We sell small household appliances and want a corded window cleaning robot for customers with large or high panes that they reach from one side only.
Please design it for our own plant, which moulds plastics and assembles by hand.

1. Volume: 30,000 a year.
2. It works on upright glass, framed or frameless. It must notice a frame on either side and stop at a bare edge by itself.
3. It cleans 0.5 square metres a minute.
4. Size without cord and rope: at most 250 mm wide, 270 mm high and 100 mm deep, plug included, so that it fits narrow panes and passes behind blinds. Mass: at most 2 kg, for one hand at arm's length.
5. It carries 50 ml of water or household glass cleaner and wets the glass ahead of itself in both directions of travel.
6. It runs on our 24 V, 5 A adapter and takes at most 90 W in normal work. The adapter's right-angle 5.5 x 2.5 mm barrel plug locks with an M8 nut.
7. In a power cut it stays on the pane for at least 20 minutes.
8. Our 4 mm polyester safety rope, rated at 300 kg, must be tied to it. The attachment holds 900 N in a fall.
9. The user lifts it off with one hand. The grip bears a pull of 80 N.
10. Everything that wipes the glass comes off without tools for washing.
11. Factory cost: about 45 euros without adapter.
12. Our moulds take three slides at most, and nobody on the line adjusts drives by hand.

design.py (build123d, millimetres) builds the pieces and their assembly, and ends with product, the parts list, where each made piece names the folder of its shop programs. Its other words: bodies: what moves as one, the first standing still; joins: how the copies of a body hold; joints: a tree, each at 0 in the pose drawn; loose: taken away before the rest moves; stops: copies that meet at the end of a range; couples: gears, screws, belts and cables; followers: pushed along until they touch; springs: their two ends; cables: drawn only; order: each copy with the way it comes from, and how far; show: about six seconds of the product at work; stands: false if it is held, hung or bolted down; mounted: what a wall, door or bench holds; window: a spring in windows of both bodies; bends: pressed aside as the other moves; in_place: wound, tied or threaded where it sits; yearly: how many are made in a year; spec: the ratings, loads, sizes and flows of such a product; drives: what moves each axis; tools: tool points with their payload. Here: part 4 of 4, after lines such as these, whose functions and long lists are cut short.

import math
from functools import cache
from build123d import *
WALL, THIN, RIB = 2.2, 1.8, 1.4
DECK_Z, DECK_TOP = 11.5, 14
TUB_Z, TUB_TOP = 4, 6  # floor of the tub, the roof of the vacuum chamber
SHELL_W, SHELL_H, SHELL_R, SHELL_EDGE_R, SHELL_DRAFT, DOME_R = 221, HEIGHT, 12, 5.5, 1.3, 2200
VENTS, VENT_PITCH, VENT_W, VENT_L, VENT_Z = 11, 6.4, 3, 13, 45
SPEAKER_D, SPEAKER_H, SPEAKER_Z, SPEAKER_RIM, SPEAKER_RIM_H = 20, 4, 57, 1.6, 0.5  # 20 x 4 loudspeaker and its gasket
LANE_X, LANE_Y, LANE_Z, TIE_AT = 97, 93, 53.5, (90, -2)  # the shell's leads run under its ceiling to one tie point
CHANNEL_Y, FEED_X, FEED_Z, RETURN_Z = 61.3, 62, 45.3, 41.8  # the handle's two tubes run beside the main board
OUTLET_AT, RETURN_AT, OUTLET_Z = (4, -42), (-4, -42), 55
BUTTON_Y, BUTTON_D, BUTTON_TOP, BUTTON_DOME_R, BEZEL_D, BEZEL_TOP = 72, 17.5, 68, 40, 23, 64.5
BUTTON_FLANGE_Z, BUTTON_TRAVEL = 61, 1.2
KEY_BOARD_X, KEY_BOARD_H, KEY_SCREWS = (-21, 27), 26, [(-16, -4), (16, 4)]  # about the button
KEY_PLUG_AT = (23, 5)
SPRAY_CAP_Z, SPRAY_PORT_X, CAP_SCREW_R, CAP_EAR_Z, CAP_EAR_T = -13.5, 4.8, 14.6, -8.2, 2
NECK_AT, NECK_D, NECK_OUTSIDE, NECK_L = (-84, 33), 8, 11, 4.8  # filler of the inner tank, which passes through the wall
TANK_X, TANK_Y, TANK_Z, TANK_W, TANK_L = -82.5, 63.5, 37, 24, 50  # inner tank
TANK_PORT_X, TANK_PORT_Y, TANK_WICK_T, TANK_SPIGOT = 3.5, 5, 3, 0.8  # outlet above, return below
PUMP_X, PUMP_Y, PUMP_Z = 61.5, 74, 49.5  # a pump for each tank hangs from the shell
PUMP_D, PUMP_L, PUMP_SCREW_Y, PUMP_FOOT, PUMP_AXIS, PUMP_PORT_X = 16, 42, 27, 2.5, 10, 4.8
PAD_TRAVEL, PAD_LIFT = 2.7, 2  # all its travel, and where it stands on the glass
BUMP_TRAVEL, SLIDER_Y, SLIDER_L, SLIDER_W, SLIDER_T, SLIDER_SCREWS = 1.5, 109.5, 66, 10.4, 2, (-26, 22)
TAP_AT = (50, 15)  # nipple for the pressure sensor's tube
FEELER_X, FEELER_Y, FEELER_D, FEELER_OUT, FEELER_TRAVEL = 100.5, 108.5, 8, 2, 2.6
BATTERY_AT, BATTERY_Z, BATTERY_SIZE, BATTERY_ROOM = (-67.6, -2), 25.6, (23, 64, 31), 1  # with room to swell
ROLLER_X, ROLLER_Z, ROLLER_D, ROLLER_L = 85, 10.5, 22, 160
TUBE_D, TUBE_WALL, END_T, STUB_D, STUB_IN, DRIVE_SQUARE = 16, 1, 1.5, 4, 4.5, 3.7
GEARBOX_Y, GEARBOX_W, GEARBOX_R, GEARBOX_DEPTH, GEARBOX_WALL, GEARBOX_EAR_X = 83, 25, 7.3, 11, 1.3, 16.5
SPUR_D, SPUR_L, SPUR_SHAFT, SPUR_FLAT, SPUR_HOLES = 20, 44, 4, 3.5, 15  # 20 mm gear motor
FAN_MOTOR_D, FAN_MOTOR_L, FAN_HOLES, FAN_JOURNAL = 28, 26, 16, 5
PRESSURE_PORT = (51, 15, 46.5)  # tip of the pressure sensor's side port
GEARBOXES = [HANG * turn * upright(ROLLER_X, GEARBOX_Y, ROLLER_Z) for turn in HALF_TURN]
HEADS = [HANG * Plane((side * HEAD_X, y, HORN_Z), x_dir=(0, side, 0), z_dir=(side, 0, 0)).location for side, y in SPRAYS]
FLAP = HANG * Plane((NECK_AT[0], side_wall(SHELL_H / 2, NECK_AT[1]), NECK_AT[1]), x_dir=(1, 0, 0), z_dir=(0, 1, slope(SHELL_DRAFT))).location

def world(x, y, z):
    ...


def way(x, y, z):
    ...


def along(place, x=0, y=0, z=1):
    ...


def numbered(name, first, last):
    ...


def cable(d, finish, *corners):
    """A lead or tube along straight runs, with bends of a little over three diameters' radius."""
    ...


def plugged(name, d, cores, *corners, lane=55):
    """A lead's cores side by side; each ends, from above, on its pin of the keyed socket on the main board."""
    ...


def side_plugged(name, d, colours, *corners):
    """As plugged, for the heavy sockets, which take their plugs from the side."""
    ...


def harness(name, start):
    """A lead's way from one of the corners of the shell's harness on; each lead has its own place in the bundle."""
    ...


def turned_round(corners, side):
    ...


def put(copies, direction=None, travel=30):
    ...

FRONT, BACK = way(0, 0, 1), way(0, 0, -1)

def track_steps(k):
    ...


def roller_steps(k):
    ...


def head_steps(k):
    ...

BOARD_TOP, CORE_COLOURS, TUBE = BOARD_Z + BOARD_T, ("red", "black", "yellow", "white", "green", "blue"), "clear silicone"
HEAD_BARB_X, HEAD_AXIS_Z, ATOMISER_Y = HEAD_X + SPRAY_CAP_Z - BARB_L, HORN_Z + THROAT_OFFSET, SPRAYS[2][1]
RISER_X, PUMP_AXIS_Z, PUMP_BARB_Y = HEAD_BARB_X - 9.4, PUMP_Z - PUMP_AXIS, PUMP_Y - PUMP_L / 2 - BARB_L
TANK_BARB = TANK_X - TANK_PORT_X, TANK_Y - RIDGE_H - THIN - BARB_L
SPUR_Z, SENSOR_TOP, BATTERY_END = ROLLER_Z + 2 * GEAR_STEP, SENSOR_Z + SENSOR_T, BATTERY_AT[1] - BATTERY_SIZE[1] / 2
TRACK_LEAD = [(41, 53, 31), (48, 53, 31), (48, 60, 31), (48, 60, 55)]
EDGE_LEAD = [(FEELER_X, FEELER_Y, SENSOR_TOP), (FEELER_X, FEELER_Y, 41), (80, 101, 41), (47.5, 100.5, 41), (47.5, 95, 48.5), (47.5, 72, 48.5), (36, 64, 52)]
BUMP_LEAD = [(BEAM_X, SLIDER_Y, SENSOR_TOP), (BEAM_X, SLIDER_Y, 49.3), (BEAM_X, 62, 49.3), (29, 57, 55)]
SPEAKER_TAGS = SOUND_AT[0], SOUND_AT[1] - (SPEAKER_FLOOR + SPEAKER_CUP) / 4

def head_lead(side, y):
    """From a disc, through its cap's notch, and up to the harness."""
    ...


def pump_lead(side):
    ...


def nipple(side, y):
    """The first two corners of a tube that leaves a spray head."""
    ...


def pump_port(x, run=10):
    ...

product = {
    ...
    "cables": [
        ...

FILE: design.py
        *plugged("button", 0.6, 6, (KEY_BOARD_X[1] - 2, BUTTON_Y + KEY_PLUG_AT[1], 55), (40, BUTTON_Y + KEY_PLUG_AT[1], 55), (48, LANE_Y, LANE_Z),
                 *harness("button", 1)),
        *plugged("speaker", 0.9, 2, (*SPEAKER_TAGS, SPEAKER_Z - 3.3), (*SPEAKER_TAGS, 49), (90, 61, 49), (LANE_X, 55, LANE_Z - 1.6), *harness("speaker", 2)),
        *plugged("spray 1", 0.7, 2, *head_lead(1, 0), (LANE_X, -12, LANE_Z), *harness("spray 1", 2)),
        *plugged("spray 2", 0.7, 2, *head_lead(-1, 0), (-92, 58, LANE_Z), *harness("spray 2", 0)),
        *plugged("spray 3", 0.7, 2, *head_lead(1, ATOMISER_Y), (LANE_X + 1, -52, LANE_Z - 1.6), *harness("spray 3", 2)),
        *[wire for k, side in ((1, 1), (2, -1)) for wire in (*plugged(f"pump {k}", 0.9, 2, *pump_lead(side), *harness(f"pump {k}", 1)),
                                                             *plugged(f"track {k}", 1, 6, *turned_round(TRACK_LEAD, side)),
                                                             *plugged(f"bump {k}", 0.9, 3, *turned_round(BUMP_LEAD, side)),
                                                             *plugged(f"edge {2 * k - 1}", 0.9, 3, *turned_round(EDGE_LEAD, side)))],
        *plugged("edge 2", 0.9, 3, (-FEELER_X, FEELER_Y, SENSOR_TOP), (-FEELER_X, FEELER_Y, 41), (-FEELER_X, 93.5, 41), (-102, 93.5, 20), (-102, 57, 20),
                 (-96, 57, 27), (-60, 57, 27), (-48, 61, 27), (-48, 61, 55)),
        *plugged("edge 4", 0.9, 3, (FEELER_X, -FEELER_Y, SENSOR_TOP), (FEELER_X, -FEELER_Y, 41), (80, -103, 41), (67, -90, 28), (67, -66, 28),
                 (55, -53, 28), (55, -53, 55)),
        *plugged("roller 1", 1.1, 2, (ROLLER_X, GEARBOX_Y - SPUR_L, SPUR_Z), (ROLLER_X, 31, SPUR_Z), (72, 31, 24), (54.5, 31, 24),
                 (54.5, 31, 50), (46, 41, 56), lane=56),
        *plugged("roller 2", 1.1, 2, (-ROLLER_X, SPUR_L - GEARBOX_Y, SPUR_Z), (-ROLLER_X, -32, SPUR_Z), (-ROLLER_X, -32, 52), (-ROLLER_X, -41, 52), (-60, -41, 55)),
        *side_plugged("battery", 1.5, ("red", "yellow", "black"), (BATTERY_AT[0], BATTERY_END, 46), (BATTERY_AT[0], -62, 46)),  # plus, thermistor, minus
        *plugged("fan", 1.3, 4, (-FAN_MOTOR_D / 2, 0, 48), (-19, 0, 48)),
        # water goes round from the handle through pump 1, the right spray and the atomiser, and from the inner tank through pump 2 and the left spray
        cable(3, TUBE, (*OUTLET_AT, OUTLET_Z), (*OUTLET_AT, FEED_Z), (OUTLET_AT[0], -CHANNEL_Y, FEED_Z), (FEED_X, -CHANNEL_Y, FEED_Z), (FEED_X, 22, FEED_Z),
              *pump_port(PUMP_X - PUMP_PORT_X, 7)[::-1]),
        cable(3, TUBE, *pump_port(PUMP_X + PUMP_PORT_X), (72, SPRAY_PORT_X, HEAD_AXIS_Z), nipple(1, SPRAY_PORT_X)[0]),
        cable(3, TUBE, *nipple(1, -SPRAY_PORT_X), *nipple(1, ATOMISER_Y + SPRAY_PORT_X)[::-1]),
        cable(3, TUBE, *nipple(1, ATOMISER_Y - SPRAY_PORT_X), (60, -CHANNEL_Y, RETURN_Z), (RETURN_AT[0], -CHANNEL_Y, RETURN_Z),
              (*RETURN_AT, RETURN_Z), (*RETURN_AT, OUTLET_Z)),
        cable(3, TUBE, (*TANK_BARB, TANK_Z + TANK_PORT_Y), (TANK_BARB[0], PUMP_BARB_Y - 10, TANK_Z + TANK_PORT_Y), *pump_port(-PUMP_X - PUMP_PORT_X)[::-1]),
        cable(3, TUBE, *pump_port(PUMP_PORT_X - PUMP_X, 11), (-85, 36, 50), (-RISER_X, -SPRAY_PORT_X, 50), *nipple(-1, -SPRAY_PORT_X)[::-1]),
        cable(3, TUBE, *nipple(-1, SPRAY_PORT_X), (-RISER_X, 17, HEAD_AXIS_Z), (TANK_BARB[0], 28, TANK_Z - TANK_PORT_Y), (*TANK_BARB, TANK_Z - TANK_PORT_Y)),
        # air from the chamber to the pressure sensor: pushed on the nipple first, and last, from outside, on the sensor's side port
        cable(3, TUBE, (*TAP_AT, DECK_TOP), (*TAP_AT, 19), (60.5, TAP_AT[1], 31), (60.5, *PRESSURE_PORT[1:]), PRESSURE_PORT),
    ],
    "order": [
        *track_steps(1), *track_steps(2), *roller_steps(1), *roller_steps(2), head_steps(1), head_steps(2), head_steps(3),
        {"group": "impeller", "steps": [put("Impeller-1"), put("Impeller shroud-1", BACK)]},
        {"group": "fan motor", "steps": [put("Motor plate-1"), put(["Fan motor-1", "Fan motor shaft-1"], FRONT), put(numbered("Fan motor screw", 1, 2), BACK)]},
        {"group": "fan", "steps": [put("Fan housing-1"), put("@fan motor", BACK, 45), put(numbered("Motor plate screw", 1, 3), BACK),
                                   put("@impeller", BACK), put("Impeller nut-1", BACK)]},
        {"group": "inner tank", "steps": [put("Inner tank-1"), put("Inner wick-1", way(0, -1, 0), TANK_L), put("Inner tank lid-1", way(0, -1, 0)),
                                          put("Neck seal-1", way(0, 1, 0))]},
        {"group": "handle", "steps": [put("Handle body-1"), put("Wick-1", FRONT), put("Handle lid-1", FRONT), put("Handle face-1", FRONT)]},
        {"group": "button board", "steps": [put("Button board-1"), put(["Switch-1", "Switch plunger-1"], FRONT)]},
        {"group": "shell", "steps": [
            put("Shell-1"), put("Ring-1", FRONT), *[put(f"@head {k}", along(head, z=-1)) for k, head in enumerate(HEADS, 1)],
            put(numbered("Head screw", 1, 3), BACK, 40), put([f"Speaker {part}-1" for part in ("basket", "cone", "gasket", "terminals")], BACK, 50),
            put("Power socket-1", FRONT), put("Socket nut-1", BACK, 50), put("@handle", FRONT),
            put(numbered("Handle screw", 1, 4), BACK, 55), put("Bezel-1", BACK, 55), put("Button-1", BACK, 60), put("@button board", BACK, 50),
            put(numbered("Button board screw", 1, 2), BACK, 50), {"put": ["@inner tank"], "path": [way(0, -NECK_L - 1, 0), way(0, 0, -40)]},
            put(numbered("Pump", 1, 2), BACK, 40), put([*numbered("Tank screw", 1, 2), *numbered("Pump screw", 1, 4)], BACK, 45)]},
        *[{"group": f"feeler {k}", "steps": [put(f"Feeler-{k}"), put(f"Feeler spring-{k}", FRONT)]} for k in (1, 2, 3, 4)],
        *[{"group": f"slider {k}", "steps": [put(f"Bump slider-{k}"), put(f"Bump spring-{k}", BACK)]} for k in (1, 2)],
        {"group": "pad plate", "steps": [put("Pad plate-1"), put("Hook tape-1", BACK), put(numbered("Pad spring", 1, 4), FRONT)]},
        put("Chassis-1"), put(["Chamber seal-1", "Anchor pin-1"], BACK), *[put(f"@feeler {k}", BACK, 35) for k in (1, 2, 3, 4)],
        put(numbered("Feeler pin", 1, 4), way(1, 0, 0), 12), put(["Track gasket-1", "Track gasket-2", "Fan seal-1"], FRONT, 45), put("Fan base-1", FRONT, 45),
        *[put(group, FRONT, 55) for group in ("@track 1", "@track 2", "@fan", "@gearbox 1", "@gearbox 2", "@slider 1", "@slider 2")],
        put([*numbered("Module screw", 1, 16), *numbered("Slider screw", 1, 4)], FRONT, 45),
        put([*numbered("Edge sensor", 1, 4), *numbered("Bump sensor", 1, 2)], FRONT), put(numbered("Sensor screw", 1, 6), FRONT),
        *[{"put": [f"@roller {k}"], "path": [along(box, z=-STUB_IN - 0.2), way(0, 0, -30)]} for k, box in enumerate(GEARBOXES, 1)],
        put(numbered("Block screw", 1, 2), BACK), put("Main board-1", FRONT), put(numbered("Board screw", 1, 4), FRONT),
        put("Battery-1", FRONT, 45), put("Battery pad-1", FRONT), put("@shell", FRONT, 50), put(numbered("Shell screw", 1, 6), BACK, 55),
        {"put": ["Rope-1"], "in_place": "tied"},  # pushed down the chute until its end shows under the deck, then led out round the pin
        put("@pad plate", BACK, 35), put(numbered("Pad screw", 1, 4), BACK), put("Cloth-1", BACK), put("Tank plug-1", FRONT), put("Filler flap-1", along(FLAP)),
        put(["Power plug-1", "Lock nut-1"], FRONT),
    ],
    "show": [
        {"move": {"button": BUTTON_TRAVEL}, "seconds": 0.3},
        {"move": {"button": 0, "fan": 720}, "light": True, "seconds": 0.5},
        {"move": {"fan": 2160, "pad": PAD_LIFT, **{f"feeler {k}": FEELER_OUT for k in (1, 2, 3, 4)}}, "seconds": 0.7, "steady": True},
        {"move": {"fan": 5940, "track 1": 350, "track 2": 350, "roller 1": -1750, "roller 2": -1750}, "seconds": 1.75, "steady": True},
        {"move": {"fan": 6480, "track 1": 354, "track 2": 354, "roller 1": -2000, "roller 2": -2000, "bumper": -BUMP_TRAVEL}, "seconds": 0.25, "steady": True},
        {"move": {"fan": 8640, "track 1": 550, "track 2": 150, "roller 1": -3000, "roller 2": -3000, "bumper": 0}, "seconds": 1, "steady": True},
        {"move": {"fan": 11880, "track 1": 250, "track 2": -150, "roller 1": -1500, "roller 2": -1500}, "seconds": 1.5, "steady": True},
    ],
    "stands": False,
    "mounted": ["Tread-1", "Tread-2"],  # nothing is fixed to the pane: the vacuum presses treads and cloth on it
    "spec": {"grams": 1700, "volts": 24, "watts": 90,
             "loads": [{"on": "Handle body-1", "newtons": 80, "way": FRONT},  # lifted off the glass against its suction
                       {"on": "Anchor pin-1", "newtons": 900, "way": way(1, 0, 0)}],  # caught by its rope, after a fall from above the tie point
             "flows": [{"of": "air", "bar": 0.028, "in": world(0, 0, TUB_TOP + 1), "out": world(0, SHELL_H / 2 - WALL - 2, VENT_Z), "bore": 3}]},
}
